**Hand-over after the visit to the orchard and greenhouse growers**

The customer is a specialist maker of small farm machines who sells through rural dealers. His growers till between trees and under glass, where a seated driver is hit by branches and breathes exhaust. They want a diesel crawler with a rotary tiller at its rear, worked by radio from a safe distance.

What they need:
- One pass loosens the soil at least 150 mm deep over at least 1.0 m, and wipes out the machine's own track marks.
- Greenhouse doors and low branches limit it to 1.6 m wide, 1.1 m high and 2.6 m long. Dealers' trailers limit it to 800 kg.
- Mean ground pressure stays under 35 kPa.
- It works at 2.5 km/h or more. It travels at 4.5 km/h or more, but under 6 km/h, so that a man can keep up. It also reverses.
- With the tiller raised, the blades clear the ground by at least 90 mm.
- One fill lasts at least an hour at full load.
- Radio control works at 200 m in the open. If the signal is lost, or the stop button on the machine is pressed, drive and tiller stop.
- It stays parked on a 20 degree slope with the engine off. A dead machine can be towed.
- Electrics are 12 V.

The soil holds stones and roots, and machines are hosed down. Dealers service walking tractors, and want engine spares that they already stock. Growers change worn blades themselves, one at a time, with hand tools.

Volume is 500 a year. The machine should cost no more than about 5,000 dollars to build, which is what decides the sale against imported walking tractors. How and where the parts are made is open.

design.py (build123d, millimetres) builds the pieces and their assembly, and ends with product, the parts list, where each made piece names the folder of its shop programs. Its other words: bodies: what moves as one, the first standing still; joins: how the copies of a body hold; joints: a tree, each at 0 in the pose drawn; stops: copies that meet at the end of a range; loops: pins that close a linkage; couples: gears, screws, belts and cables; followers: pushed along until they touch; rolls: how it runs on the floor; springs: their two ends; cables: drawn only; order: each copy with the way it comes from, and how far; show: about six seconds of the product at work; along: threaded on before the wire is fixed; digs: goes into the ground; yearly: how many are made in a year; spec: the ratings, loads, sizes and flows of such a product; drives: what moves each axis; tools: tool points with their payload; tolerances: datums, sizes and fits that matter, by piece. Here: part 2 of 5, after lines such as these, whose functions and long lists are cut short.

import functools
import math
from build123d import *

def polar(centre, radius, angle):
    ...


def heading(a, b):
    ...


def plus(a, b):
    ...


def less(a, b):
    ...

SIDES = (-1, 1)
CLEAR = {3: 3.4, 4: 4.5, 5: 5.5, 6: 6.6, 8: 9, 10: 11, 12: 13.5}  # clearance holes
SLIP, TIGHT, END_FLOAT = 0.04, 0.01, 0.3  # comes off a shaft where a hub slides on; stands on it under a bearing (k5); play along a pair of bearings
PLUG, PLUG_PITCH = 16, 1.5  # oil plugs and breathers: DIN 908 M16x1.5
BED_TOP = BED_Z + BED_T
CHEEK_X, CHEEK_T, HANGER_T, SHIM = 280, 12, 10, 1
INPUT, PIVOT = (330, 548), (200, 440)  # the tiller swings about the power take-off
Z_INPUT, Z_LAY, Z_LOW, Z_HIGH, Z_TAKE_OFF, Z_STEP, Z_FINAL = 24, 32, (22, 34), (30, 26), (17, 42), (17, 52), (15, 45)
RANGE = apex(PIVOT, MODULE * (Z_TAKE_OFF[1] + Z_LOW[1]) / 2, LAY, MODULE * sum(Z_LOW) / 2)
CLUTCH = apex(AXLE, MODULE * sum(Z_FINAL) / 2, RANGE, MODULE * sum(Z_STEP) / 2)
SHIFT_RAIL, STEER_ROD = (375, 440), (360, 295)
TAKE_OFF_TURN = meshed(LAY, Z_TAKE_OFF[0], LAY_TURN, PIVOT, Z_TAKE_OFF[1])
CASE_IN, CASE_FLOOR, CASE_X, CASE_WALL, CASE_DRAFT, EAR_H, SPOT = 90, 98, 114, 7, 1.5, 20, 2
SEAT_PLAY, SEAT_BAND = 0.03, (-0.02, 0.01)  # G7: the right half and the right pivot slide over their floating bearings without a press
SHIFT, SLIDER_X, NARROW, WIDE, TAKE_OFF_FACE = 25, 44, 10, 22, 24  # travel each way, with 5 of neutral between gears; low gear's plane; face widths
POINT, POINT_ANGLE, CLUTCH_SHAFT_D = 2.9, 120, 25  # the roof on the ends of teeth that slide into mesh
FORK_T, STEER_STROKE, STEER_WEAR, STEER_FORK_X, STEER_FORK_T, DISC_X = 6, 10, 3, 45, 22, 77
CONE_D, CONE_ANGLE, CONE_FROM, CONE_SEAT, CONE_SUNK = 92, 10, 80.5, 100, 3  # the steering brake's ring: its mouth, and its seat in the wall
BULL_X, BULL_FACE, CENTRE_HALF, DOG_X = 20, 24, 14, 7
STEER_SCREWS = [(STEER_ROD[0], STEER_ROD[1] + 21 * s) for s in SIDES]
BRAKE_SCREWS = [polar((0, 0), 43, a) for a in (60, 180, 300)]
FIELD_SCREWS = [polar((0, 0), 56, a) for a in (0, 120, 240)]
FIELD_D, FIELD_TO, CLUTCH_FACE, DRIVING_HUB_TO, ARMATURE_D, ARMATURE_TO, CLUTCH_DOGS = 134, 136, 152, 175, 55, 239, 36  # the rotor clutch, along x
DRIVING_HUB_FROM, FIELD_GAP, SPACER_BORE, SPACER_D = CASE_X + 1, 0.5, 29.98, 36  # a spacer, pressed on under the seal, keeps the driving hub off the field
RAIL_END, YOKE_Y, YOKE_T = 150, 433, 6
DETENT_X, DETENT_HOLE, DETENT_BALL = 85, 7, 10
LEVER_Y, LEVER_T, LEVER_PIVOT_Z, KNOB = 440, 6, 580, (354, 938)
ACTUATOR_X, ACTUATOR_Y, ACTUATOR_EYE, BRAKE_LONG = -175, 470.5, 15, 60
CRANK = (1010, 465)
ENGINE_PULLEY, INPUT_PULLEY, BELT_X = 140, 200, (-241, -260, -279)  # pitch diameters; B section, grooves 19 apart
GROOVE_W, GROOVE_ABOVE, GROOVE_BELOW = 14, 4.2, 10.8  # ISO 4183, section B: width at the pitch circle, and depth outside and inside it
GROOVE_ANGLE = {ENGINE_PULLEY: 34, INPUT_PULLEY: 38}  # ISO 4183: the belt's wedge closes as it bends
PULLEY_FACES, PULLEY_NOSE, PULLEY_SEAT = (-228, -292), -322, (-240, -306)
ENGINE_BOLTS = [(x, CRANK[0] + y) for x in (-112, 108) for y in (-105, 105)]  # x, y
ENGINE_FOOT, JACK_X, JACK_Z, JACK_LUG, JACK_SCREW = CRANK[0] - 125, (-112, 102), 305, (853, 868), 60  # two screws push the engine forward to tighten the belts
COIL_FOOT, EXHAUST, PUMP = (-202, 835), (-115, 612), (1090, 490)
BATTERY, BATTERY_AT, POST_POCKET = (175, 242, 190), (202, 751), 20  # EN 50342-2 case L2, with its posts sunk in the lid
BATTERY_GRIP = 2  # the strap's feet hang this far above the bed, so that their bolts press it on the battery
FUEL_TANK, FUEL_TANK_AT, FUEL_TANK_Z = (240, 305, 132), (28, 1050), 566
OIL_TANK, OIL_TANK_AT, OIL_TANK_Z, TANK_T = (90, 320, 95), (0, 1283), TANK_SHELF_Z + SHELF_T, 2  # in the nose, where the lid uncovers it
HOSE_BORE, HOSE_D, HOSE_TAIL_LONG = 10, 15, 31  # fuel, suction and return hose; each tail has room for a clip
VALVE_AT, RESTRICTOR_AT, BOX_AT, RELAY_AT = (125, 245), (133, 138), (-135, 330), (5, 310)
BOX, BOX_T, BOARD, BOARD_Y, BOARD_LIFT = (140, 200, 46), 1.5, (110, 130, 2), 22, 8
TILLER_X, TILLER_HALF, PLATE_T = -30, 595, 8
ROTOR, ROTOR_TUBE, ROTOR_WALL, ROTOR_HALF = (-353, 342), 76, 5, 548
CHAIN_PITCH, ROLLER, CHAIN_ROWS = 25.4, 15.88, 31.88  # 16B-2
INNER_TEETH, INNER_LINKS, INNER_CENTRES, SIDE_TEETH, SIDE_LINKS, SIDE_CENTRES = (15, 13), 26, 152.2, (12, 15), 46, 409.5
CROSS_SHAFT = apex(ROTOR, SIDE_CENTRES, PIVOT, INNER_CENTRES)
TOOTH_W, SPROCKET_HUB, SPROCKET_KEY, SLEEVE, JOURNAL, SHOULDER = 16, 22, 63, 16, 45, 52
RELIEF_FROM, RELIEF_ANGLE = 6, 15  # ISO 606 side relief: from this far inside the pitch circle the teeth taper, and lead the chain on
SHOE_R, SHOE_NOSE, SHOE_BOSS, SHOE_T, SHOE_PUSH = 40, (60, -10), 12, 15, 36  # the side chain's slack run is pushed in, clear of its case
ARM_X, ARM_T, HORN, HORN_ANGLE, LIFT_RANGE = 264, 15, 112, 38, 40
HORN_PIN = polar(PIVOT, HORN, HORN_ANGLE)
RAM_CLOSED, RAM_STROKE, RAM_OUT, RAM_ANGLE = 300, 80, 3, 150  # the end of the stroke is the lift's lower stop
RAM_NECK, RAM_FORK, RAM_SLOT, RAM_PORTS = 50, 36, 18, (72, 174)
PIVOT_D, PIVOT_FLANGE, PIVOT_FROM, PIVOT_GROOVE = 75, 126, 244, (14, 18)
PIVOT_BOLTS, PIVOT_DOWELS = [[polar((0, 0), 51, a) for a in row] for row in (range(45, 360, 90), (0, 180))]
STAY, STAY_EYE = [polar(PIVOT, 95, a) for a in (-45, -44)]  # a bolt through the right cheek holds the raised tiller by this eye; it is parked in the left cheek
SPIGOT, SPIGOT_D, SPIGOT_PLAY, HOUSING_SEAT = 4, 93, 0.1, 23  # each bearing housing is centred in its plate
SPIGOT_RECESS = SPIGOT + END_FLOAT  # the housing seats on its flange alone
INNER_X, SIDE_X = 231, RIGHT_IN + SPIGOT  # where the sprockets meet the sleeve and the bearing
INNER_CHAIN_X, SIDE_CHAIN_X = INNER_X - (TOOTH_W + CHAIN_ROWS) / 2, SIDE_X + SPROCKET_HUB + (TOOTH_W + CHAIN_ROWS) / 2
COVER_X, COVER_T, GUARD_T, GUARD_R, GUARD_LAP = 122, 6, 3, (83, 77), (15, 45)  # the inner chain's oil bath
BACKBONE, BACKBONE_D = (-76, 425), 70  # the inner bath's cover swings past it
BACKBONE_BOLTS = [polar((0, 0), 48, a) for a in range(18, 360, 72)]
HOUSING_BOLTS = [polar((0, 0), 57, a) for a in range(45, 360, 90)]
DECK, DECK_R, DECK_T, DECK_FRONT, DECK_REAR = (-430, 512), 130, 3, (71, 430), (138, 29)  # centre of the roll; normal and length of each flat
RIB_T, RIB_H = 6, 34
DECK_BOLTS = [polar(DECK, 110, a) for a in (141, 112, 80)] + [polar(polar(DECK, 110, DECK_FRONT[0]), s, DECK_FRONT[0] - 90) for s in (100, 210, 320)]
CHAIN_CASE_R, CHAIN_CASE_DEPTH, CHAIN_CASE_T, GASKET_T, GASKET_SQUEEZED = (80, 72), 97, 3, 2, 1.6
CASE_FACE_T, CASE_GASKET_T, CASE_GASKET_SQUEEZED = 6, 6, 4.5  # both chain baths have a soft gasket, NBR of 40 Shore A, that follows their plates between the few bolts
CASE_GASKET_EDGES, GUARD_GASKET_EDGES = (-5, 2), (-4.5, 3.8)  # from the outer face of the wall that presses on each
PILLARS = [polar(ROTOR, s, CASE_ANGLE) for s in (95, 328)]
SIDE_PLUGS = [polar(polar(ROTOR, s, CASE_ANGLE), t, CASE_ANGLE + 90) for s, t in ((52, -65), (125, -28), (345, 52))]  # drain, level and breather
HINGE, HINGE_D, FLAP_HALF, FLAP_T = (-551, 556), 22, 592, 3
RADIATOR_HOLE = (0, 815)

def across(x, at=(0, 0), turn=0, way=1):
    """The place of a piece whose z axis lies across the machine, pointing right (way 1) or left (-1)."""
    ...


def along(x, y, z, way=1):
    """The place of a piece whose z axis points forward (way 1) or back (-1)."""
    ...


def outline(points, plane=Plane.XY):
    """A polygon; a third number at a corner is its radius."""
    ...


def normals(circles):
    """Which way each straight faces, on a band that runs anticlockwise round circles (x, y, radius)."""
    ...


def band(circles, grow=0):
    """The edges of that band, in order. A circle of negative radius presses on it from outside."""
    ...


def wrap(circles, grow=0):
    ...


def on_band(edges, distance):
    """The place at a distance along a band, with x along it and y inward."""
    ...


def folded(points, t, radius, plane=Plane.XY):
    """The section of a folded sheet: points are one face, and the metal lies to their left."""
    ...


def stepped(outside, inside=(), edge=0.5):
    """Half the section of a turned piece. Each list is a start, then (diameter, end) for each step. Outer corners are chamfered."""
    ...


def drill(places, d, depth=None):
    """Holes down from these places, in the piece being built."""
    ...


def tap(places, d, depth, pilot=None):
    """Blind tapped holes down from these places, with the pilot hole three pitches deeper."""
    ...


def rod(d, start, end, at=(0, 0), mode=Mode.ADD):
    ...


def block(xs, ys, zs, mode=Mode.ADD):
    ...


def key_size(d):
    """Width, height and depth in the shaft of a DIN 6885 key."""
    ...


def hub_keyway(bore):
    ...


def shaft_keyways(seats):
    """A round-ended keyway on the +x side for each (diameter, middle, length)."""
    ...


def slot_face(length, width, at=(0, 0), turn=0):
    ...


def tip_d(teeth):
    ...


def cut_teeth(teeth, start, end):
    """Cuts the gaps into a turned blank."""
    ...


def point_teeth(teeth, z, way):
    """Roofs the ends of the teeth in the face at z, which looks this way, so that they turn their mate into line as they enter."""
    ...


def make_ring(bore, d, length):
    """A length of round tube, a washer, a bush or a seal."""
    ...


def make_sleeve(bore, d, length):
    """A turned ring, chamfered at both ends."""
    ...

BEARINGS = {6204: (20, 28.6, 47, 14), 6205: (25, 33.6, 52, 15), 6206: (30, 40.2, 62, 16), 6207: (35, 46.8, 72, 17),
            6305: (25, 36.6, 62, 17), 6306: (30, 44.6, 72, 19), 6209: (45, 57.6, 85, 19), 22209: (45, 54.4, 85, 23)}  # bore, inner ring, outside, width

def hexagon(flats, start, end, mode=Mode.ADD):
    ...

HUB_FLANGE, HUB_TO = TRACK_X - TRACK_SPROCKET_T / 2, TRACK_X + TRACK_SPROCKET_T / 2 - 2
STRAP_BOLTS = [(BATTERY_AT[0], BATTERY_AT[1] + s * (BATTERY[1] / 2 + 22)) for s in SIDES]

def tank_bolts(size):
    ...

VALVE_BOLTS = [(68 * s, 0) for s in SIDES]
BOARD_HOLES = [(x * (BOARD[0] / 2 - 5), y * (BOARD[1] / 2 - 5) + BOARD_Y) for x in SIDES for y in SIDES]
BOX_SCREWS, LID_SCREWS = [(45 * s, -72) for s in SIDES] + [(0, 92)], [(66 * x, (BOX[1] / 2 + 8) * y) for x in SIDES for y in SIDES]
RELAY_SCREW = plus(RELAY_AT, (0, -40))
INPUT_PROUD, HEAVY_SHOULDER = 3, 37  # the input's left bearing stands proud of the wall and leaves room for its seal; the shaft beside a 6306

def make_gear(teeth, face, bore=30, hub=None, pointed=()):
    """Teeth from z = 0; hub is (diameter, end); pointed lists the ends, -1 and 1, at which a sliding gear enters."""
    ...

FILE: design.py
def make_bull_gear():
    return make_gear(Z_FINAL[1], BULL_FACE, 35, (56, CASE_IN - BULL_X))


def make_sliding_gear(teeth, pointed):
    with BuildPart() as gear:
        revolve(stepped([0, (tip_d(teeth), NARROW), (42, NARROW + FORK_T + 0.4), (54, 2 * NARROW)], [0, (30, 2 * NARROW)]))
        cut_teeth(teeth, 0, NARROW)
        for way in pointed:
            point_teeth(teeth, NARROW * (way > 0), way)
        hub_keyway(30)
    return gear.part


# Shafts lie along z as they lie along x in the machine. Keyways are (diameter, middle, length).
SHAFT_END = CASE_IN + BEARINGS[6206][3]
INPUT_KEYS = [(30, 16, 50), (28, sum(PULLEY_SEAT) / 2, 50)]
TAKE_OFF_TO = NARROW / 2 - SLIDER_X - SHIFT  # here the low sliding gear finds reverse
TAKE_OFF_X = TAKE_OFF_TO - TAKE_OFF_FACE
LAY_KEYS = [(30, 4, 100)]
RANGE_KEYS = [(30, -51, 70), (30, 51, 70), (25, -135, 20)]
TAKE_OFF_HUB, CLUTCH_KEY = -10, 56
TAKE_OFF_KEYS = [(30, -50, 70), (30, DRIVING_HUB_TO - 2 - CLUTCH_KEY / 2, CLUTCH_KEY)]  # the second key ends inside the clutch's driving hub
COLLAR_X, PIVOT_BEARING_X = ARMATURE_TO + END_FLOAT, PIVOT_FROM + 1
HALF_SHAFT_KEYS = [(35, 55, 50), (35, 378, 50)]


def make_input_shaft():
    with BuildPart() as shaft:
        revolve(stepped([PULLEY_SEAT[1] + 1, (28 - SLIP, PULLEY_SEAT[0]), (30 - SLIP, -SHAFT_END), (30 + TIGHT, INPUT_PROUD - CASE_IN), (HEAVY_SHOULDER, -WIDE / 2), (30 - SLIP, CASE_IN), (30 + TIGHT, SHAFT_END)]))
        shaft_keyways(INPUT_KEYS)
        tap([Location((0, 0, PULLEY_SEAT[1] + 1), (180, 0, 0))], 10, 24)
    return shaft.part


def make_layshaft():
    with BuildPart() as shaft:
        revolve(stepped([-CASE_IN - BEARINGS[6306][3], (30 + TIGHT, -CASE_IN), (HEAVY_SHOULDER, TAKE_OFF_X), (tip_d(Z_TAKE_OFF[0]), TAKE_OFF_TO), (36, -SLIDER_X - NARROW / 2), (30 - SLIP, CASE_IN), (30 + TIGHT, SHAFT_END)]))
        cut_teeth(Z_TAKE_OFF[0], TAKE_OFF_X, TAKE_OFF_TO)
        shaft_keyways(LAY_KEYS)
    return shaft.part


def make_range_shaft():
    with BuildPart() as shaft:
        revolve(stepped([-150, (25 - SLIP, 1 - SHAFT_END), (25 + TIGHT, -CASE_IN), (30 - SLIP, -13), (tip_d(Z_STEP[0]), 13), (30 - SLIP, CASE_IN), (25 + TIGHT, SHAFT_END - 1)]))
        cut_teeth(Z_STEP[0], -13, 13)
        shaft_keyways(RANGE_KEYS)
    return shaft.part


def make_take_off_shaft():
    with BuildPart() as shaft:
        revolve(stepped([-SHAFT_END, (30 + TIGHT, -CASE_IN), (30 - SLIP, TAKE_OFF_HUB), (36, CASE_IN), (30 + TIGHT, DRIVING_HUB_FROM), (30 - SLIP, COLLAR_X), (25 + TIGHT, PIVOT_BEARING_X + BEARINGS[6305][3])]))
        shaft_keyways(TAKE_OFF_KEYS)
    return shaft.part


def make_take_off_gear(pointed=(1,)):
    with BuildPart() as gear:
        revolve(stepped([-CASE_IN, (39, TAKE_OFF_X), (tip_d(Z_TAKE_OFF[1]), TAKE_OFF_TO), (50, TAKE_OFF_HUB)], [-CASE_IN, (30, TAKE_OFF_HUB)]))
        cut_teeth(Z_TAKE_OFF[1], TAKE_OFF_X, TAKE_OFF_TO)
        for way in pointed:
            point_teeth(Z_TAKE_OFF[1], TAKE_OFF_TO, way)
        hub_keyway(30)
    return gear.part


def make_clutch_shaft():
    """Hardened and ground: the steering pinions run on it. At the grip of the tracks it bears 280 MPa in the grooves."""
    end, d, groove = CASE_IN + 14.5, CLUTCH_SHAFT_D - SLIP, 23.9
    with BuildPart() as shaft:
        revolve(stepped([-end, (d, -DOG_X - 1.4), (groove, -DOG_X - 0.1), (d, DOG_X + 0.1), (groove, DOG_X + 1.4), (d, end)], edge=0.6))
    return shaft.part


DOG_SLOT, DOG_REACH, DOG_POCKET = 6, 28, 39.4
OIL_HOLES = [polar((0, 0), 56, a) for a in range(45, 360, 90)]


def dog_pocket():
    """What the end of a steering pinion enters: a slot for each of its teeth."""
    with BuildSketch() as pocket:
        Circle(DOG_POCKET / 2)
        with PolarLocations(DOG_REACH - 8, Z_FINAL[0]):
            SlotOverall(16, DOG_SLOT)
    return pocket.sketch


def make_centre_gear():
    with BuildPart() as gear:
        revolve(stepped([-CENTRE_HALF, (70, -12), (tip_d(Z_STEP[1]), 12), (70, CENTRE_HALF)], [-CENTRE_HALF, (CLUTCH_SHAFT_D + 3, CENTRE_HALF)]))
        cut_teeth(Z_STEP[1], -12, 12)
        drill(OIL_HOLES, CLEAR[6])
        for s in SIDES:
            extrude(Pos(0, 0, DOG_X * s) * dog_pocket(), amount=CENTRE_HALF * s, mode=Mode.SUBTRACT)
    return gear.part


PINION_FROM = DOG_X + 1.5


def cone_r(x):
    return round(CONE_D / 2 - (x - CONE_FROM) * math.tan(math.radians(CONE_ANGLE)), 2)


def make_steering_pinion():
    """Final pinion, fork groove and brake cone in one."""
    back = STEER_FORK_X + STEER_FORK_T + 0.4
    bore = CLUTCH_SHAFT_D / 2
    big, small = cone_r(back + 0.5 + STEER_STROKE), cone_r(DISC_X - 0.5 + STEER_STROKE)
    with BuildPart() as pinion:
        revolve(stepped([PINION_FROM, (tip_d(Z_FINAL[0]), STEER_FORK_X), (35, DISC_X)]))
        revolve(outline([(0, back), (big - 0.5, back), (big, back + 0.5), (small, DISC_X - 0.5), (small - 0.5, DISC_X), (0, DISC_X)], Plane.XZ))
        revolve(outline([(0, PINION_FROM), (bore + 0.5, PINION_FROM), (bore, PINION_FROM + 0.5), (bore, DISC_X - 0.5), (bore + 0.5, DISC_X), (0, DISC_X)], Plane.XZ), mode=Mode.SUBTRACT)
        cut_teeth(Z_FINAL[0], PINION_FROM, STEER_FORK_X)
    return pinion.part


def make_brake_ring():
    """The pinion's cone bites in it: 1.1 kN gives 29 N m, which holds a track against 900 N. The cone is too steep to stick."""
    r, mouth, end = CONE_SEAT / 2 - SLIP / 2, cone_r(CONE_FROM + 0.5), CASE_IN + CONE_SUNK
    with BuildPart() as ring:
        revolve(outline([(mouth, CONE_FROM + 0.5), (mouth + 0.5, CONE_FROM), (r, CONE_FROM), (r, end - 0.5), (r - 0.5, end), (cone_r(end), end)], Plane.XZ))
    return ring.part


def make_half_shaft():
    bearing = CHEEK_X + CHEEK_T + 1.5
    with BuildPart() as shaft:
        revolve(stepped([BULL_X + 1, (35 - SLIP, CASE_IN), (35 + TIGHT, CASE_IN + BEARINGS[6207][3]), (40, bearing), (35 - SLIP, HUB_TO - 1)]))
        shaft_keyways(HALF_SHAFT_KEYS)
        tap([Location((0, 0, BULL_X + 1), (180, 0, 0)), (0, 0, HUB_TO - 1)], 10, 24)
    return shaft.part


def fork_shape(reach, groove, outer, boss, t, bore):
    """A fork whose boss is at the origin and whose jaw is at x = reach."""
    extrude(wrap([(0, 0, boss), (reach, 0, outer)]), amount=t)
    block((reach + 6, reach + outer), (-outer, outer), (0, t), Mode.SUBTRACT)
    extrude(slot_face(2 * groove, groove, (reach + groove / 2, 0)), amount=t, mode=Mode.SUBTRACT)
    drill([(0, 0)], bore)


def make_shift_fork():
    with BuildPart() as fork:
        fork_shape(math.dist(SHIFT_RAIL, RANGE), 42.8, 30, 16, FORK_T, 16)
    return fork.part


def make_steering_fork():
    with BuildPart() as fork:
        fork_shape(math.dist(STEER_ROD, CLUTCH), 35.8, 32, 17, STEER_FORK_T, 9)
    return fork.part


FORK_X = SLIDER_X + NARROW / 2 + 0.2


def make_shift_rail():
    with BuildPart() as rail:
        revolve(stepped([-CASE_X - SHIFT - 3, (16 - SLIP, -FORK_X - FORK_T), (16.04, -FORK_X), (20, FORK_X), (16.04, FORK_X + FORK_T), (16 - SLIP, RAIL_END)]))
        tap([(0, 0, RAIL_END)], 8, 16)
    return rail.part


def make_yoke():
    """Links the end of the shift rail to the lever and the actuator. The detent's ball drops into a hole for each gear and each neutral."""
    with BuildPart() as yoke:
        extrude(folded([(-16, YOKE_Y), (RAIL_END, YOKE_Y), (RAIL_END, SHIFT_RAIL[0] - 15)], YOKE_T, 10), amount=15, both=True)
        drill([across(RAIL_END + YOKE_T, (SHIFT_RAIL[0], 0))], CLEAR[8], YOKE_T)
        drill([along(0, YOKE_Y, 0)], 6)
        drill([along(DETENT_X + SHIFT / 2 * k, YOKE_Y, 0) for k in range(-2, 3)], DETENT_HOLE)
    return yoke.part


LEVER_ARM = LEVER_PIVOT_Z - SHIFT_RAIL[1]


def make_lever():
    with BuildPart() as lever:
        extrude(wrap([(0, -LEVER_ARM - 4, 13), (0, 0, 17), (0, 75, 13)]), amount=LEVER_T)
        extrude(slot_face(18, 10.3, (0, -LEVER_ARM - 1.5), 90), amount=LEVER_T, mode=Mode.SUBTRACT)
        drill([(0, 0)], 10.2)
    return lever.part


STALK_D, STALK_BEND = 16, 40
STALK_PATH = [(LEVER_Y - STALK_D / 2, 622), (LEVER_Y - STALK_D / 2, 690), (KNOB[0], 768), (KNOB[0], KNOB[1])]


def make_stalk():
    with BuildPart() as stalk:
        with BuildLine(Plane.YZ) as path:
            FilletPolyline(*STALK_PATH, radius=STALK_BEND)
        with BuildSketch(Plane((0, *STALK_PATH[0]))):
            Circle(STALK_D / 2)
        sweep(path=path.wire())
    return stalk.part


def make_ball_knob():
    with BuildPart() as knob:
        Sphere(19)
        block((-19, 19), (-19, 19), (-19, -16), Mode.SUBTRACT)
        rod(STALK_D - 0.15, -19, 0, mode=Mode.SUBTRACT)
    return knob.part


def make_knob_collar():
    with BuildPart() as collar:
        revolve(stepped([-23, (22, -16)], [-23, (STALK_D - 0.03, -16)]))
    return collar.part


def make_actuator_case():
    """Along z from its rear eye."""
    with BuildPart() as case:
        block((-9, 9), (-ACTUATOR_EYE / 2, ACTUATOR_EYE / 2), (-9, 14))
        extrude(Pos(0, 0, 12) * slot_face(76, 36, (-20, 0)), amount=28)
        rod(30, 40, 120)
        rod(34, 40, 105, (-40, 0))
        rod(18.1, 40, 120, mode=Mode.SUBTRACT)
        drill([Rot(90, 0, 0)], CLEAR[6])
    return case.part


def make_actuator_rod():
    with BuildPart() as ram:
        rod(18, 40 + SHIFT, -ACTUATOR_X - 12)
        block((-9, 9), (-ACTUATOR_EYE / 2, ACTUATOR_EYE / 2), (-ACTUATOR_X - 12, 9 - ACTUATOR_X))
        drill([Location((0, 0, -ACTUATOR_X), (90, 0, 0))], CLEAR[6])
    return ram.part


STEER_BODY = 50


def make_steering_cylinder():
    with BuildPart() as body:
        extrude(outline([(-19, -27, 5), (19, -27, 5), (19, 27, 5), (-19, 27, 5)]), amount=STEER_BODY)
        rod(16, 0, 12, mode=Mode.SUBTRACT)
        rod(28, 12, 28 + STEER_STROKE + STEER_WEAR, mode=Mode.SUBTRACT)
        drill([less(p, STEER_ROD) for p in STEER_SCREWS], CLEAR[6])
    return body.part


STEER_ROD_END = STEER_FORK_X + 0.2 + STEER_FORK_T - CASE_X


def make_steering_piston():
    with BuildPart() as piston:
        revolve(stepped([STEER_ROD_END, (16 - SLIP, 12), (27.9, 28)]))
        rod(8, STEER_ROD_END, STEER_ROD_END + 18, mode=Mode.SUBTRACT)
    return piston.part


def make_brake_body():
    with BuildPart() as brake:
        revolve(stepped([0, (100, BRAKE_LONG)], [0, (36, 8), (72.4, 34), (30, BRAKE_LONG)], edge=1))
        drill(BRAKE_SCREWS, CLEAR[6])
        for s in SIDES:  # wound in, these two screws release it for towing
            extrude(outline([polar((0, 27 * s), 7.5, a) for a in range(0, 360, 60)], Plane.XY.offset(BRAKE_LONG)), amount=8)
    return brake.part


def make_brake_disc():
    with BuildPart() as disc:
        revolve(stepped([8.1, (72, 33.9)], [8.1, (25, 33.9)]))
        hub_keyway(25)
    return disc.part


def make_clutch_field():
    """The parts of the rotor clutch lie along z as they lie along x in the machine. The inner chain's cover seals on this rim."""
    with BuildPart() as field:
        revolve(stepped([CASE_X, (FIELD_D, FIELD_TO)], [CASE_X, (60.2, FIELD_TO)], edge=1))
        drill(FIELD_SCREWS, CLEAR[6])
        drill([(*p, FIELD_TO) for p in FIELD_SCREWS], 11, 7)
    return field.part


def clutch_dogs(start, turn):
    with Locations((0, 0, start)):
        with PolarLocations(58, CLUTCH_DOGS, turn):
            Box(8, 4.6, 2.8, align=(Align.CENTER, Align.CENTER, Align.MIN))


def make_clutch_rotor():
    """The driving half: it alone is keyed to the shaft."""
    with BuildPart() as rotor:
        revolve(stepped([DRIVING_HUB_FROM, (60, FIELD_TO + FIELD_GAP), (126, CLUTCH_FACE), (46, DRIVING_HUB_TO)], [DRIVING_HUB_FROM, (30, DRIVING_HUB_TO)]))
        clutch_dogs(CLUTCH_FACE, 0)
        hub_keyway(30)
    return rotor.part


CLUTCH_SPROCKET_NOSE = ARMATURE_TO - INNER_X
CLUTCH_SPROCKET_FROM = INNER_X - TOOTH_W - CHAIN_ROWS
ARMATURE_BUSH = 25
ARMATURE_BUSHES = (DRIVING_HUB_TO + 3, ARMATURE_TO - ARMATURE_BUSH - 1)


def make_clutch_armature():
    """The driven half, engaged: it runs free on two bushes and carries the sprocket on a key of its own.

    Without current, springs draw its toothed ring back out of the driving half."""
    face, (width, height, depth) = CLUTCH_FACE + 3, key_size(ARMATURE_D)
    with BuildPart() as armature:
        revolve(stepped([face, (126, face + 15), (74, CLUTCH_SPROCKET_FROM), (ARMATURE_D - SLIP, ARMATURE_TO)], [face, (47, DRIVING_HUB_TO + 0.1), (34, ARMATURE_TO)]))
        clutch_dogs(face - 2.8, 180 / CLUTCH_DOGS)
        with Locations(Rot(0, 0, chain_run(True)[1] - TAKE_OFF_TURN)):
            block((ARMATURE_D / 2 - depth, ARMATURE_D / 2 - depth + height), (-width / 2, width / 2), (CLUTCH_SPROCKET_FROM + 3, ARMATURE_TO - 3))
    return armature.part


def make_clutch_spacer():
    return make_sleeve(SPACER_BORE, SPACER_D, DRIVING_HUB_FROM - SHAFT_END)


def make_clutch_collar():
    long = PIVOT_BEARING_X - COLLAR_X
    with BuildPart() as collar:
        revolve(stepped([0, (68, long - 2), (35, long)], [0, (25 + SLIP, long)]))
    return collar.part


def pulley_rim(pitch_d):
    """The corners of three B-section grooves, from the inner face outward."""
    r, lean = pitch_d / 2, math.tan(math.radians(GROOVE_ANGLE[pitch_d] / 2))
    corners = ((-1, GROOVE_ABOVE), (-1, -GROOVE_BELOW), (1, -GROOVE_BELOW), (1, GROOVE_ABOVE))
    grooves = [(r + rise, PULLEY_FACES[0] - x + s * (GROOVE_W / 2 + rise * lean)) for x in BELT_X for s, rise in corners]
    return [(r + GROOVE_ABOVE, 0), *grooves, (r + GROOVE_ABOVE, PULLEY_FACES[0] - PULLEY_FACES[1])]


PULLEY_WIDE, (PULLEY_BORE_FROM, PULLEY_BORE_TO) = PULLEY_FACES[0] - PULLEY_FACES[1], [PULLEY_FACES[0] - x for x in PULLEY_SEAT]
PULLEY_DISH = [(85, PULLEY_WIDE), (84, 56, 3), (64, 56, 2), (62, 60, 2), (56, 60, 2), (54, 56, 2), (32, 56, 3), (30, PULLEY_FACES[0] - PULLEY_NOSE)]
PULLEY_BACK, PULLEY_RIBS = [(26, PULLEY_BORE_FROM), (28, 46, 3), (82, 46, 3), (84, 0)], 6


def pulley_ribs():
    with BuildPart(mode=Mode.PRIVATE) as rib:
        extrude(outline([(27, -4), (88, -4), (88, 4), (27, 4)], Plane.XY.offset(55)), amount=7, taper=10)
    with PolarLocations(0, PULLEY_RIBS):
        add(rib.part)


def make_input_pulley():
    with BuildPart() as pulley:
        hub = [(23, PULLEY_DISH[-1][1]), (23, PULLEY_BORE_TO), (14, PULLEY_BORE_TO), (14, PULLEY_BORE_FROM)]
        revolve(outline(pulley_rim(INPUT_PULLEY) + PULLEY_DISH + hub + PULLEY_BACK, Plane.XZ))
        pulley_ribs()
        hub_keyway(28)
    return pulley.part


def make_belt():
    run = [(*INPUT, INPUT_PULLEY / 2), (*CRANK, ENGINE_PULLEY / 2)]
    low = 8.5 - 11 * math.tan(math.radians(20))
    path = Wire(band(run))
    with BuildPart() as belt:
        sweep(outline([(-4.2, -8.5), (6.8, -low), (6.8, low), (-4.2, 8.5)], Plane(on_band(band(run), 0) * Plane.YZ.location)), path=path, is_frenet=False)
    return belt.part


# ================================================================ Engine and its fittings
# Bought units are drawn where they stand in the machine.
def crosswise(d, start, end, at, mode=Mode.ADD):
    with Locations(across((start + end) / 2, at)):
        Cylinder(d / 2, abs(end - start), mode=mode)

def make_engine():
    """Horizontal single-cylinder diesel with its head to the rear: crankcase, barrel, head, starter and tank bracket."""
    y, z = CRANK
    with BuildPart() as engine:
        extrude(outline([(y - 140, BED_TOP), (y + 130, BED_TOP), (y + 160, z - 60, 30), (y + 160, z + 95, 30), (y - 140, z + 95)], Plane.YZ.offset(-90)), amount=175)
        block((-128, 124), (ENGINE_FOOT, y + 125), (BED_TOP, BED_TOP + 20))
        extrude(outline([(-85, z - 85, 20), (75, z - 85, 20), (75, z + 95, 20), (-85, z + 95, 20)], Plane.XZ.offset(140 - y)), amount=205)
        extrude(outline([(-90, z - 75, 12), (85, z - 75, 12), (85, z + 80, 12), (-90, z + 80, 12)], Plane.XZ.offset(345 - y)), amount=100)
        extrude(outline([(-60, z - 55, 25), (55, z - 55, 25), (55, z + 60, 25), (-60, z + 60, 25)], Plane.XZ.offset(445 - y)), amount=50, taper=8)
        extrude(across(85) * wrap([(y - 60, z - 30, 70), (*PUMP, 60), (y - 40, z + 25, 65)]), amount=25)  # timing cover
        crosswise(130, -128, -90, CRANK)
        crosswise(85, -128, 70, (y + 205, z - 110))  # starter
        block((-60, 40), (y + 120, y + 200), (z - 135, z - 85))
        block((-125, 180), (y - 105, y + 185), (z + 95, FUEL_TANK_Z))
        with Locations(along(90, y - 200, z - 10)):  # injection pump with the throttle and stop solenoids
            Cylinder(22, 90)
        block((70, 95), (y - 230, y - 170), (z - 25, z + 5))
        crosswise(60.1, -128, 60, CRANK, Mode.SUBTRACT)
        drill([(*p, BED_TOP + 20) for p in ENGINE_BOLTS], 12, 20)
        drill([(*p, FUEL_TANK_Z) for p in FUEL_TANK_BOLTS], 6, 6)
        drill([across(110, PUMP)], 32.1, 22)
        drill([across(110, plus(PUMP, (0, 40 * s))) for s in SIDES], 8, 20)
    return engine.part


FUEL_TANK_BOLTS = [plus(FUEL_TANK_AT, (-v, u)) for u, v in tank_bolts(FUEL_TANK)]
FLYWHEEL_FACE = -195


def make_flywheel():
    """Crankshaft and flywheel, with the stub for the drive clutch."""
    with BuildPart() as flywheel:
        revolve(outline([(0, 59.9), (30, 59.9), (30, -128.1), (45, -128.1), (45, -140), (140, -140), (140, -132), (170, -132), (172, -134), (172, FLYWHEEL_FACE + 3), (169, FLYWHEEL_FACE),
                         (135, FLYWHEEL_FACE), (130, -175), (50, -175), (45, FLYWHEEL_FACE), (17.5, FLYWHEEL_FACE), (17.5, PULLEY_FACES[1] + 11), (0, PULLEY_FACES[1] + 11)], Plane.XZ))
        rod(10, PULLEY_FACES[1] + 11, PULLEY_FACES[1] + 40, mode=Mode.SUBTRACT)
        block((12.5, 20.5), (-5, 5), (-270, -225))
    return flywheel.part


def make_clutch_pulley():
    """The turning part of the electromagnetic drive clutch."""
    inner = PULLEY_FACES[0] - FLYWHEEL_FACE
    with BuildPart() as pulley:
        revolve(outline(pulley_rim(ENGINE_PULLEY) + [(30, PULLEY_WIDE), (30, PULLEY_WIDE - 10), (17.52, PULLEY_WIDE - 10), (17.52, inner), (35, inner), (35, inner + 2), (30, inner + 2), (30, -8), (80, -8), (80, 0)], Plane.XZ))
        hub_keyway(35)
    return pulley.part


def make_clutch_coil():
    """Its field coil, with the arm that keeps it from turning."""
    x, y = COIL_FOOT
    with BuildPart() as coil:
        crosswise(150, PULLEY_FACES[0] + 8.1, FLYWHEEL_FACE - 2.1, CRANK)
        extrude(across(x - 18) * wrap([(y + 22, BED_TOP + 10, 10), (*CRANK, 30)]), amount=5)
        block((x - 18, x + 12), (y - 24, y + 24), (BED_TOP, BED_TOP + 5))
        block((x - 18, x - 13), (y - 24, y + 24), (BED_TOP, BED_TOP + 16))
        crosswise(60.1, -240, -190, CRANK, Mode.SUBTRACT)
        block((-240, PULLEY_FACES[0] + 8.1), (CRANK[0] - 90, CRANK[0] + 90), (CRANK[1] - 90, CRANK[1] + 90), Mode.SUBTRACT)
        extrude(Pos(0, 0, BED_TOP) * slot_face(35, CLEAR[8], COIL_FOOT, 90), amount=5, mode=Mode.SUBTRACT)  # it follows the engine when the belts are set
    return coil.part


def make_radiator():
    y, z = CRANK[0] - 215, CRANK[1] + 95
    with BuildPart() as radiator:
        extrude(outline([(-105, z), (105, z), (105, z + 185, 25), (-105, z + 185, 25)], Plane.XZ.offset(-y - 100)), amount=200)
        for k in range(14):
            for s in SIDES:
                block((101 * s, 106 * s), (y - 88, y + 88), (z + 16 + 10 * k, z + 21 + 10 * k), Mode.SUBTRACT)
        rod(44, z + 185, z + 205, RADIATOR_HOLE)
        rod(62, z + 205, z + 215, RADIATOR_HOLE)
    return radiator.part


FAN, FAN_D, FAN_FROM, FAN_LONG = (CRANK[0] - 215, CRANK[1] + 188), 180, -105, 45


def make_fan():
    """It draws air across the core and blows it out under the hood's left edge."""
    with BuildPart() as fan:
        add(make_ring(FAN_D - 6, FAN_D, FAN_LONG))
        rod(70, 6, FAN_LONG + 12)
        for r in range(44, FAN_D // 2 - 4, 11):
            add(Pos(0, 0, FAN_LONG - 3) * make_ring(2 * r - 3, 2 * r, 3))
        with Locations((0, 0, FAN_LONG - 3)):
            with PolarLocations(FAN_D / 4, 4, 45):
                Box(FAN_D / 2 - 3, 5, 6)
        with Locations((0, 0, 21)):
            with PolarLocations(57, 7):
                Box(52, 38, 2, rotation=(35, 0, 0))
    return fan.part


STUB_D, STUB_TOP = 49.4, 790


def make_silencer():
    with BuildPart() as silencer:
        with Locations(EXHAUST):
            add(revolve(stepped([CRANK[1] + 80, (90, STUB_TOP - 40), (STUB_D, STUB_TOP)], edge=0), mode=Mode.PRIVATE))
        rod(46, STUB_TOP - 50, STUB_TOP, EXHAUST, Mode.SUBTRACT)
    return silencer.part


def make_air_cleaner():
    with BuildPart() as cleaner:
        with Locations((175, 590)):
            add(revolve(stepped([500, (112, 570), (120, 582), (108, 680), (50, 700), (120, 725)], edge=3), mode=Mode.PRIVATE))
        crosswise(50, 85, 140, (600, 520))
    return cleaner.part


def make_fuel_filter():
    with BuildPart() as cartridge:
        with Locations((250, 940)):
            add(revolve(stepped([335, (76, 440), (84, 452), (50, 475)], edge=3.5), mode=Mode.PRIVATE))
        crosswise(16, 110, 240, (940, 463))
    return cartridge.part


def make_pump():
    """Its spigot enters the timing cover, where the camshaft drives its tang at half the engine's speed."""
    with BuildPart() as pump:
        rod(32, -7, 0)
        block((-2.5, 2.5), (-6, 6), (-18, -7))
        extrude(slot_face(104, 50, turn=90), amount=12)
        extrude(outline([(-38, -30, 14), (38, -30, 14), (38, 30, 14), (-38, 30, 14)]), amount=80)
        drill([(0, 40 * s) for s in SIDES], CLEAR[8])
    return pump.part


def make_exhaust_pipe():
    return make_ring(EXHAUST_D - 4, EXHAUST_D, EXHAUST_LONG)


def make_exhaust_bend():
    """Its socket slips over the pipe, whose end is at z = 0; its mouth is cut on the slant."""
    corner = (0, EXHAUST_BEND * math.tan(math.radians(EXHAUST_LEAN / 2)) + 2)
    with BuildPart() as bend:
        with BuildLine(Plane.XZ) as path:
            FilletPolyline((0, 0), corner, polar(corner, 85, 90 + EXHAUST_LEAN), radius=EXHAUST_BEND)
        with BuildSketch():
            Circle(EXHAUST_D / 2)
            Circle(EXHAUST_D / 2 - 2, mode=Mode.SUBTRACT)
        sweep(path=path.wire())
        revolve(stepped([-14, (EXHAUST_D + 3, 1.5)], [-14, (EXHAUST_D + 0.2, 0), (EXHAUST_D - 3, 1.5)], edge=0))
        split(bisect_by=Plane((-48, 0, 52), z_dir=(1, 0, 0.15)))
    return bend.part


def make_exhaust_clamp():
    """A stepped band that grips the pipe above z = 0 and the silencer's stub below it."""
    with BuildPart() as clamp:
        rod(EXHAUST_D + 3, -13, 20)
        with Locations(*[along(EXHAUST_D / 2 + 6, 0, z) for z in (-6, 12)]):
            Cylinder(6, 34)
        drill([(0, 0)], STUB_D)
        rod(EXHAUST_D, 0, 20, mode=Mode.SUBTRACT)
    return clamp.part


EXHAUST_D, EXHAUST_LONG, EXHAUST_BEND, EXHAUST_LEAN = 54, 72, 45, 60


def make_tank_shell(size):
    """Top, two sides and the feet of a tank."""
    w, long, h = size
    with BuildPart() as shell:
        extrude(folded([(w / 2 + 26, TANK_T), (w / 2, TANK_T), (w / 2, h), (-w / 2, h), (-w / 2, TANK_T), (-w / 2 - 26, TANK_T)], TANK_T, TANK_T, Plane.XZ), amount=long / 2, both=True)
        drill(tank_bolts(size), CLEAR[6] if size == FUEL_TANK else CLEAR[5])
        drill([tank_neck(size)], 36)
    return shell.part


tank_neck = lambda size: (-size[0] / 2 + 45, 0)
tank_ports = lambda size: [25] if size == FUEL_TANK else [25, size[2] - 30]  # heights of the outlet and the return


def make_tank_base(size):
    """Bottom and both ends, welded into the shell."""
    w, long, h = size
    with BuildPart() as base:
        extrude(folded([(-long / 2 + 3, h), (-long / 2 + 3, 6), (long / 2 - 3, 6), (long / 2 - 3, h)], TANK_T, TANK_T, Plane.YZ), amount=w / 2, both=True)
        extrude(outline([(-w / 2 + TANK_T, 0), (w / 2 - TANK_T, 0), (w / 2 - TANK_T, h - TANK_T, TANK_T), (-w / 2 + TANK_T, h - TANK_T, TANK_T)], Plane.XZ), amount=long, both=True, mode=Mode.INTERSECT)
        drill([along(0, -long / 2, z, -1) for z in tank_ports(size)], 10, 10)
    return base.part


def make_hose_tail():
    """Welded over a tank's port."""
    with BuildPart() as tail:
        revolve(stepped([0, (22, 6), (HOSE_BORE, HOSE_TAIL_LONG)], [0, (7.5, HOSE_TAIL_LONG)]))
    return tail.part


def make_tank_cap():
    with BuildPart() as cap:
        revolve(stepped([8, (52, 24)], edge=2))
        rod(42, 8, 20, mode=Mode.SUBTRACT)
    return cap.part


def make_valve_block():
    """Solenoid valves for lift and steering. The pump only raises the tiller; its weight lowers it, through a seat valve and the lowering valve."""
    with BuildPart() as valves:
        block((-78, 78), (-22, 22), (0, 8))
        block((-58, 58), (-28, 28), (0, 48))
        for x in (-42, -14, 14, 42):
            rod(25, 48, 92, (x, 0))
        drill(VALVE_BOLTS, CLEAR[5])
    return valves.part


def make_restrictor():
    with BuildPart() as valve:
        block((-16, 16), (-14, 14), (-38, 0))
        rod(6, -16, 0, mode=Mode.SUBTRACT)
    return valve.part


def make_restrictor_knob():
    with BuildPart() as knob:
        revolve(outline([(0, -38), (12, -38), (12, -43), (21, -45, 3), (21, -70, 10), (0, -74)], Plane.XZ))
    return knob.part


def make_battery():
    w, long, h = BATTERY
    with BuildPart() as battery:
        block((-w / 2, w / 2), (-long / 2, long / 2), (0, h))
        fillet(battery.edges().group_by(Axis.Z)[-1], 3)
        for k in range(9):
            block((w / 2 - 3, w / 2), (-long / 2 + 8, long / 2 - 8), (20 + 16 * k, 28 + 16 * k), Mode.SUBTRACT)
        for s in SIDES:
            block((36, w / 2), (42 * s, long / 2 * s), (h - POST_POCKET, h), Mode.SUBTRACT)
            rod(18, h - POST_POCKET, h, (58, 92 * s))
    return battery.part


def make_main_fuse():
    """Clamped on the battery's positive post."""
    with BuildPart() as fuse:
        rod(30, 0, 14)
        block((-12, 12), (-44, 0), (0, 14))
        block((-11, 11), (-42, -20), (14, 26))
        drill([(0, 0)], 18)
    return fuse.part


def make_relay_box():
    with BuildPart() as relay:
        block((-22, 22), (-30, 30), (0, 42))
        fillet(relay.edges().filter_by(Axis.Z), 4)
        block((-10, 10), (-48, -30), (0, 2))
        drill([less(RELAY_SCREW, RELAY_AT)], CLEAR[5])
    return relay.part


def make_battery_strap():
    """A hoop over the battery's length, with a cross arm that is folded down both its sides."""
    x, y, h = BATTERY[0] / 2 + 0.3, BATTERY[1] / 2 + 0.3, BATTERY[2]
    with BuildPart() as strap:
        extrude(folded([(-y - 32, BATTERY_GRIP), (-y, BATTERY_GRIP), (-y, h), (y, h), (y, BATTERY_GRIP), (y + 32, BATTERY_GRIP)], 2, 2, Plane.YZ), amount=15, both=True)
        extrude(folded([(-x, h - 20), (-x, h), (x, h), (x, h - 20)], 2, 2, Plane.XZ), amount=15, both=True)
        drill([less(p, BATTERY_AT) for p in STRAP_BOLTS], CLEAR[8])
    return strap.part


# ================================================================ Control box
RECEIVER_AT, GLANDS, GLAND_Z = (0, -66), (-42, 0, 42), 24
GLAND_HOLES, GLAND_LONG = [(4.4 * x, 4.4 * z) for z in SIDES for x in SIDES], 30
BOX_LID_Z = BOX[2] + GASKET_SQUEEZED
TERMINAL_Y, TERMINAL_X, TERMINAL_PITCH = 6 - BOARD[1] / 2, BOARD[0] / 2 - 6, 12  # the rear row, and the row for the valves
VALVE_TERMINALS, PANEL_PLUG, RECEIVER_PLUG, FEEDBACK_PLUG = [-16 + TERMINAL_PITCH * k for k in range(4)], (TERMINAL_X, 41), (-TERMINAL_X, 30), (-TERMINAL_X, 44)


def make_box_tray():
    """A floor and four walls. The slits at its corners are closed with sealant"""
    w, long, h = BOX
    bend = 2 * BOX_T + 0.5
    with BuildPart() as tray:
        extrude(folded([(-w / 2, h), (-w / 2, 0), (w / 2, 0), (w / 2, h)], BOX_T, BOX_T, Plane.XZ), amount=long / 2 - bend, both=True)
        extrude(folded([(-long / 2, h), (-long / 2, 0), (long / 2, 0), (long / 2, h)], BOX_T, BOX_T, Plane.YZ), amount=w / 2 - bend, both=True)
        for s in SIDES:
            block((s * w / 2, s * (w / 2 - BOX_T)), (BOX_T + 0.3 - long / 2, long / 2 - BOX_T - 0.3), (bend, h))
            block((BOX_T - w / 2, w / 2 - BOX_T), (s * long / 2, s * (long / 2 - BOX_T)), (bend, h))
        drill(BOX_SCREWS, CLEAR[5])
        drill(BOARD_HOLES, 4.2)
        drill([along(x, -long / 2, GLAND_Z, -1) for x in GLANDS], 25.2, BOX_T)
    return tray.part


def make_box_lid():
    """Four screws in the shelf draw it down on its gasket until it meets their spacers; the skirts stiffen it and shed water."""
    w, long, _ = BOX
    x = w / 2 + 5 + BOX_T
    with BuildPart() as lid:
        extrude(folded([(x, -14), (x, BOX_T), (-x, BOX_T), (-x, -14)], BOX_T, BOX_T, Plane.XZ), amount=long / 2 + 15, both=True)
        drill(LID_SCREWS, CLEAR[5])
    return lid.part


def make_box_gasket():
    with BuildPart() as gasket:
        with BuildSketch():
            RectangleRounded(BOX[0] + 6, BOX[1] + 6, 3)
            RectangleRounded(BOX[0] - 10, BOX[1] - 10, 3, mode=Mode.SUBTRACT)
        extrude(amount=-GASKET_T)
    return gasket.part


def make_gland():
    """M25 x 1.5, with its sealing ring and an insert for four cables; z = 0 is the wall's outer face."""
    with BuildPart() as gland:
        revolve(outline([(0, -9), (12.5, -9), (12.5, 0), (14.5, 0), (14.5, GLAND_LONG, 4), (0, GLAND_LONG)], Plane.XZ))
        hexagon(30, 0, 7)
        hexagon(30, 9, 20)
        drill(GLAND_HOLES, 7)
    return gland.part


def make_aerial():
    """A low dome on an M22 stud; z = 0 is the outer face of the hood."""
    with BuildPart() as aerial:
        revolve(outline([(0, -12), (11, -12), (11, 0), (15, 0), (14, 9, 5), (0, 10)], Plane.XZ))
    return aerial.part


def make_board():
    with BuildPart() as board:
        extrude(outline([(BOARD[0] / 2 * a, BOARD[1] / 2 * b) for a, b in ((-1, -1), (1, -1), (1, 1), (-1, 1))]), amount=BOARD[2])
        drill([less(p, (0, BOARD_Y)) for p in BOARD_HOLES], 3.2)
    return board.part


def make_receiver():
    with BuildPart() as receiver:
        block((-24, 24), (-14, 14), (0, 13))
        fillet(receiver.edges().filter_by(Axis.Z), 3)
    return receiver.part


# ================================================================ Tiller
def deck_line(grow=0, front=DECK_FRONT[1], rear=DECK_REAR[1]):
    """The deck's outer face from the rear edge forward: rear edge, corner of the two flats, front edge."""
    (a, _), (b, _), r = DECK_REAR, DECK_FRONT, DECK_R + grow
    return [polar(polar(DECK, r, a), rear, a + 90), polar(DECK, r / math.cos(math.radians(a - b) / 2), (a + b) / 2), polar(polar(DECK, r, b), front, b - 90)]


def make_deck():
    with BuildPart() as deck:
        extrude(folded(deck_line()[::-1], DECK_T, DECK_R - DECK_T), amount=2 * TILLER_HALF)
    return deck.part


def make_deck_rib():
    with BuildPart() as rib:
        extrude(folded(deck_line(-DECK_T, 345, 24)[::-1], RIB_H, DECK_R - DECK_T - RIB_H), amount=RIB_T)
        drill(DECK_BOLTS, CLEAR[10])
    return rib.part


def pitch_r(teeth):
    return CHAIN_PITCH / 2 / math.sin(math.pi / teeth)


def shoe_place(rear, front, teeth, push):
    """The pivot and the angle of a shoe that pushes the middle of a chain's lower run in, and the circle on which the pins pass it."""
    run = [(*rear, pitch_r(teeth[0])), (*front, pitch_r(teeth[1]))]
    way, r = normals(run)[0], SHOE_R + ROLLER / 2 + 0.15
    a, b = [polar(c, c[2], way) for c in run]
    nose = polar(((a[0] + b[0]) / 2, (a[1] + b[1]) / 2), r - push, way)
    return polar(polar(nose, -SHOE_NOSE[0], way + 90), SHOE_NOSE[1], way), way + 90, (*nose, -r)


TENSIONER, TENSIONER_TURN, SHOE_CROWN = shoe_place(ROTOR, CROSS_SHAFT, SIDE_TEETH[::-1], SHOE_PUSH)
INNER_TENSIONER, INNER_TENSIONER_TURN, _ = shoe_place(CROSS_SHAFT, PIVOT, INNER_TEETH, 0)
SHOE_X, INNER_SHOE_X = SIDE_CHAIN_X + (CHAIN_ROWS - SHOE_T) / 2, INNER_CHAIN_X - (CHAIN_ROWS - SHOE_T) / 2
BELLY = [polar(polar(INNER_TENSIONER, s, INNER_TENSIONER_TURN), 8, INNER_TENSIONER_TURN + 90) for s in (4, 90)]  # room for the inner shoe
GUARD = [(*CROSS_SHAFT, GUARD_R[0]), *[(*p, 27) for p in BELLY], (*PIVOT, GUARD_R[1])]
GUARD_X = COVER_X + COVER_T + CASE_GASKET_SQUEEZED
GUARD_TOP = heading(CROSS_SHAFT, PIVOT) + math.degrees(math.acos((GUARD_R[0] - GUARD_R[1]) / INNER_CENTRES))  # the way that the top straight faces
COVER_BOLTS = [polar(polar(CROSS_SHAFT, GUARD_R[0] + 8, GUARD_TOP), 45, GUARD_TOP - 90), polar(CROSS_SHAFT, GUARD_R[0] + 8, 233), polar(BELLY[0], 35, 270)]  # from inboard, into the arm
FRONT_BOLT = polar(PIVOT, GUARD_R[1] + 12, -18)  # from outboard, into the cover
COVER_PLUGS = [polar(BELLY[0], 12, 270), polar(CROSS_SHAFT, 52, 235), polar(CROSS_SHAFT, 58, 110)]  # drain, level and breather
LAP_SCREWS = [across(x, polar(polar(PIVOT, GUARD_R[1] + GUARD_T + 0.1, way), sum(GUARD_LAP) / 2, way + 90 * s), way) * Rot(0, 90, 0)
              for way, s in zip(normals(GUARD)[2:], SIDES) for x in (GUARD_X + 30, ARM_X - 30)]


def housing_seat(centre, z, way, bore):
    """The holes for a bearing housing that stands on the face at z, and points this way from it."""
    rod(SPIGOT_D, z, z - way * SPIGOT_RECESS, centre, Mode.SUBTRACT)
    drill([centre], bore)
    drill([plus(centre, p) for p in HOUSING_BOLTS], CLEAR[10])


PLATE_BORE, ARM_BORE = 76, 72


def make_side_plate(side):
    _, corner, nose = deck_line(5, 500 if side > 0 else 450)
    front = [(*polar(nose, 18, DECK_FRONT[0] - 90), 20), (*polar(CROSS_SHAFT, 98, -38), 60)] if side > 0 else [(*nose, 15), (45, 385, 30)]
    with BuildPart() as plate:
        extrude(outline([(-640, 433, 12), (-440, 335), (*polar(ROTOR, 80, -75), 60), *front[::-1], (*corner, DECK_R + 5), (-568, 582, 60)]), amount=PLATE_T)
        rod(2 * CHAIN_CASE_R[0] + 4, 0, PLATE_T, ROTOR)
        if side > 0:
            extrude(wrap([(*ROTOR, CHAIN_CASE_R[0] + 2), (*CROSS_SHAFT, CHAIN_CASE_R[1] + 2)]), amount=PLATE_T)
            drill(PILLARS + [TENSIONER], 10)
            drill(SIDE_PLUGS, PLUG)
        else:
            drill([plus(BACKBONE, p) for p in BACKBONE_BOLTS], CLEAR[10])
        for centre in (ROTOR, CROSS_SHAFT)[: 1 + (side > 0)]:
            housing_seat(centre, PLATE_T * (side < 0), -side, PLATE_BORE)
        drill(DECK_BOLTS, CLEAR[10])
        drill([HINGE], 16.3)
    return plate.part


def make_backbone_flange():
    with BuildPart() as flange:
        rod(120, 0, 12)
        drill([(0, 0)], BACKBONE_D + 0.4)
        drill(BACKBONE_BOLTS, 10)
    return flange.part


def guard_plate(grow, t):
    """The outline that the right arm and the cover share, with an ear for each bolt."""
    extrude(wrap(GUARD, grow), amount=t)
    for bolt in [*COVER_BOLTS, FRONT_BOLT]:
        centre = min(GUARD, key=lambda c: math.dist(c[:2], bolt) - c[2])
        extrude(wrap([(*polar(bolt, 22, heading(bolt, centre)), 20), (*bolt, 10)]), amount=t)


def make_arm(side):
    """Joins the backbone to a pivot. The right one carries the cross shaft and the horn for the cylinder, and is the outer wall of the inner chain's bath."""
    with BuildPart() as arm:
        if side > 0:
            extrude(wrap([(*BACKBONE, 48), (*CROSS_SHAFT, 82)]), amount=ARM_T)
            guard_plate(3.5, ARM_T)
            extrude(wrap([(*PIVOT, 30), (*HORN_PIN, 22)]), amount=ARM_T)
            extrude(wrap([(*PIVOT, 30), (*STAY_EYE, 22)]), amount=ARM_T)
            drill([HORN_PIN], 20.2)
            drill([STAY_EYE], 22)
            housing_seat(CROSS_SHAFT, 0, -1, ARM_BORE)
            drill(COVER_BOLTS, 8)
            drill([FRONT_BOLT], CLEAR[8])
            drill([INNER_TENSIONER], 10)
        else:
            extrude(wrap([(*BACKBONE, 48), (*PIVOT, 56)]), amount=ARM_T)
        drill([BACKBONE], BACKBONE_D + 0.4)
        drill([PIVOT], PIVOT_D + 5)
    return arm.part


def guard_mouth(lap):
    """The front of the guard, from this far before its two straights end."""
    *_, low, high = normals(GUARD)
    end = lambda r, way, s: polar(polar(PIVOT, r, way), lap, way + 90 * s)
    return outline([end(60, low, -1), end(200, low, -1), polar(PIVOT, 300, low + (high - low) % 360 / 2), end(200, high, 1), end(60, high, 1)])


def lap_holes(d):
    drill([across(GUARD_X).inverse() * place for place in LAP_SCREWS], d, 8)


def make_chain_guard():
    """The wall of the inner chain's bath, welded tight on the right arm. Its open front passes over the clutch as the tiller is hung."""
    with BuildPart() as guard:
        extrude(wrap(GUARD), amount=ARM_X - GUARD_X)
        extrude(wrap(GUARD, -GUARD_T), amount=ARM_X - GUARD_X, mode=Mode.SUBTRACT)
        extrude(guard_mouth(GUARD_LAP[0]), amount=ARM_X - GUARD_X, mode=Mode.SUBTRACT)
        lap_holes(5)
    return guard.part


def make_guard_cap():
    """Closes that front; its laps and its edge on the arm are bedded in sealant."""
    with BuildPart() as cap:
        extrude(wrap(GUARD, GUARD_T + 0.1), amount=ARM_X - GUARD_X)
        extrude(wrap(GUARD, 0.1), amount=ARM_X - GUARD_X, mode=Mode.SUBTRACT)
        extrude(guard_mouth(GUARD_LAP[1]), amount=ARM_X - GUARD_X, mode=Mode.INTERSECT)
        lap_holes(CLEAR[5])
    return cap.part


COVER_HOLE = FIELD_D + 4


def make_guard_cover():
    """The inner wall. With its bolts out and the deck off it swings up round the clutch, and lays the chain's link and the shoe open."""
    with BuildPart() as cover:
        guard_plate(4, COVER_T)
        drill([PIVOT], COVER_HOLE)
        drill(COVER_BOLTS, CLEAR[8])
        drill([FRONT_BOLT], 8)
        drill(COVER_PLUGS, PLUG)
    return cover.part


def make_guard_gasket():
    with BuildPart() as gasket:
        extrude(wrap(GUARD, GUARD_GASKET_EDGES[1]), amount=CASE_GASKET_T)
        extrude(wrap(GUARD, GUARD_GASKET_EDGES[0]), amount=CASE_GASKET_T, mode=Mode.SUBTRACT)
    return gasket.part


def make_cover_seal():
    """Lines the cover's hole, and presses on the rim of the clutch's field."""
    with BuildPart() as lip:
        revolve(stepped([-1.5, (COVER_HOLE + 5, 0), (COVER_HOLE, COVER_T), (COVER_HOLE + 5, COVER_T + 1.5)], [-1.5, (FIELD_D - 0.8, COVER_T + 1.5)], edge=0))
    return lip.part


PIVOT_LONG, PIVOT_GROOVE_D = CHEEK_X + CHEEK_T - PIVOT_FROM, PIVOT_D - 4.8


def make_pivot():
    """From the cheek's outer face inward, with a groove for an O-ring in the bush. The right one also carries the end of the take-off shaft."""
    seat, width = BEARINGS[6305][2] + SEAT_PLAY, BEARINGS[6305][3]
    with BuildPart() as pivot:
        revolve(stepped([-8, (PIVOT_FLANGE, 0), (PIVOT_D - 0.1, PIVOT_LONG)]))
        revolve(stepped([PIVOT_GROOVE[0], (PIVOT_D, PIVOT_GROOVE[1])], [PIVOT_GROOVE[0], (PIVOT_GROOVE_D, PIVOT_GROOVE[1])], edge=0), mode=Mode.SUBTRACT)
        revolve(stepped([PIVOT_LONG - width - 3, (seat - 9, PIVOT_LONG - width - 1), (seat, PIVOT_LONG)], edge=0), mode=Mode.SUBTRACT)
        with Locations((0, 0, PIVOT_LONG)):
            Cone(seat / 2 - 0.5, seat / 2 + 0.5, 1, align=(Align.CENTER, Align.CENTER, Align.MAX), mode=Mode.SUBTRACT)
        drill(PIVOT_BOLTS, 12)
        drill(PIVOT_DOWELS, 8)
    return pivot.part


def ram_fork(x, way):
    with Locations(Location((x, 0, 0))):
        Cylinder(20, RAM_FORK)
    block((x, x + way * RAM_NECK), (-16, 16), (-RAM_FORK / 2, RAM_FORK / 2))
    block((x - way * 21, x + way * 43), (-21, 21), (-RAM_SLOT / 2, RAM_SLOT / 2), Mode.SUBTRACT)
    drill([(x, 0)], 20.1)


def make_ram_barrel():
    front, gland = RAM_CLOSED - RAM_NECK - 8, RAM_NECK + 18 + 32 + RAM_STROKE
    with BuildPart() as barrel:
        ram_fork(0, 1)
        revolve(outline([(RAM_NECK, 0), (RAM_NECK, 23), (RAM_NECK + 2, 25), (front - 2, 25), (front, 23), (front, 12.55), (gland, 12.55), (gland, 20), (RAM_NECK + 18, 20), (RAM_NECK + 18, 0)]), Axis.X)
        for x in RAM_PORTS:  # G1/4
            rod(21, -35, -21, (x, 0))
            rod(11, -35, 0, (x, 0), Mode.SUBTRACT)
    return barrel.part


def make_ram_rod():
    tail = RAM_NECK + 18 + RAM_OUT
    with BuildPart() as ram:
        ram_fork(RAM_CLOSED + RAM_OUT, -1)
        revolve(outline([(tail, 0), (tail, 19.95), (tail + 32, 19.95), (tail + 32, 12.5), (RAM_CLOSED + RAM_OUT - RAM_NECK, 12.5), (RAM_CLOSED + RAM_OUT - RAM_NECK, 0)]), Axis.X)
    return ram.part


SEAT_FLOOR, HOUSING_LONG = HOUSING_SEAT - SPIGOT, 30  # the wide bearings fill the seat and locate their shafts; the narrow ones float 2 each way in it
HOUSING_SECTION = [(42.5, 0.5 - SPIGOT), (43, -SPIGOT), (46, -SPIGOT), ((SPIGOT_D - SPIGOT_PLAY) / 2, 0.5 - SPIGOT), ((SPIGOT_D - SPIGOT_PLAY) / 2, 0), (67, 0), (68, 1), (67.5, 14), (48.5, 14, 3),
                   (48, HOUSING_LONG), (36.5, HOUSING_LONG), (36, HOUSING_LONG - 0.5), (36, SEAT_FLOOR), (42.5, SEAT_FLOOR)]
CAP_LONG = 38
CAP_SECTION = [(31, 0), (67, 0), (68, 1), (67.5, 9), (41, 9, 3), (39, CAP_LONG, 6), (0, CAP_LONG), (0, CAP_LONG - 8), (29, CAP_LONG - 8, 3)]


def make_bearing_housing():
    with BuildPart() as housing:
        revolve(outline(HOUSING_SECTION, Plane.XZ))
        drill(HOUSING_BOLTS, 10)
    return housing.part


def make_bearing_cap():
    with BuildPart() as cap:
        revolve(outline(CAP_SECTION, Plane.XZ))
        drill([(0, 0)], 6)
        drill(HOUSING_BOLTS, CLEAR[10])
    return cap.part


def chain_run(inner):
    """The pins of the inner or the side chain, anticlockwise, and the angle of the sprocket at its far end."""
    far, (z1, z2), links = (PIVOT, INNER_TEETH, INNER_LINKS) if inner else (ROTOR, SIDE_TEETH, SIDE_LINKS)
    run = [(*CROSS_SHAFT, pitch_r(z1)), (*far, pitch_r(z2))] + [SHOE_CROWN] * (not inner)
    edges, back, pins = band(run), normals(run)[-1], []
    wraps = {n: edges[n].length / edges[n].radius / 2 / math.pi * z for n, z in ((0, z1), (2, z2))}  # in pitches
    share = (links - sum(wraps.values())) / sum(e.length for n, e in enumerate(edges) if n not in wraps)
    spans = [wraps.get(n, e.length * share) for n, e in enumerate(edges)]
    for k in range(links):
        s, n = (k + (-back * z1 / 360 + 0.5) % 1) % links, 0
        while s > spans[n]:
            s, n = s - spans[n], n + 1
        pins.append((tuple(edges[n] @ (s / spans[n]))[:2], n))
    return [p for p, _ in pins], heading(far, next(p for p, n in pins if n == 2)) + 180 / z2


def make_chain(inner):
    pins, _ = chain_run(inner)
    rows = [CHAIN_ROWS / 2 * s for s in SIDES]
    with BuildPart() as link:
        for row in rows:
            for s in SIDES:
                extrude(Pos(0, 0, row + 8.5 * s) * slot_face(CHAIN_PITCH + 21, 21), amount=4.2 * s)
    with BuildPart() as outer_link:
        for z, t in ((rows[0] - 13, -3.1), (-3, 6), (rows[1] + 13, 3.1)):
            extrude(Pos(0, 0, z) * slot_face(CHAIN_PITCH + 20, 20), amount=t)
    places = [Location(((a[0] + b[0]) / 2, (a[1] + b[1]) / 2, 0), heading(a, b)) for a, b in zip(pins, [*pins[1:], pins[0]])]
    with BuildPart() as chain:
        with Locations(*[(*p, row) for p in pins for row in rows]):
            Cylinder(ROLLER / 2, 18)
        with Locations(*pins):
            Cylinder(4.1, CHAIN_ROWS + 36)
        with Locations(*places[::2]):
            add(link.part)
        with Locations(*places[1::2]):
            add(outer_link.part)
    return chain.part


def sprocket_teeth(teeth):
    """Outline for 16B chain with a tooth on +x: a seat for each roller between two curved flanks."""
    r, seat, step, edges = pitch_r(teeth), ROLLER / 2 + 0.15, 360 / teeth, []
    for k in range(teeth):
        way = (k + 0.5) * step
        roller = polar((0, 0), r, way)
        foot = lambda s: polar(roller, seat, way + 180 - s * 62)
        flank = lambda s, a: polar(polar(foot(s), 24, way + 180 - s * 62), 24, way - s * 62 + s * a)
        edges.append([Edge.make_three_point_arc(flank(-1, 20), flank(-1, 10), foot(-1)), Edge.make_three_point_arc(foot(-1), polar(roller, seat, way + 180), foot(1)), Edge.make_three_point_arc(foot(1), flank(1, 10), flank(1, 20))])
    tips = [Edge.make_line(a[-1] @ 1, b[0] @ 0) for a, b in zip(edges, [*edges[1:], edges[0]])]
    return Face(Wire([e for gap, tip in zip(edges, tips) for e in (*gap, tip)]))


def side_relief(teeth, r):
    """The radius at which a tooth begins to taper, and how much it has lost on each side at radius r."""
    foot = round(pitch_r(teeth)) - RELIEF_FROM
    return foot, (r - foot) * math.tan(math.radians(RELIEF_ANGLE))
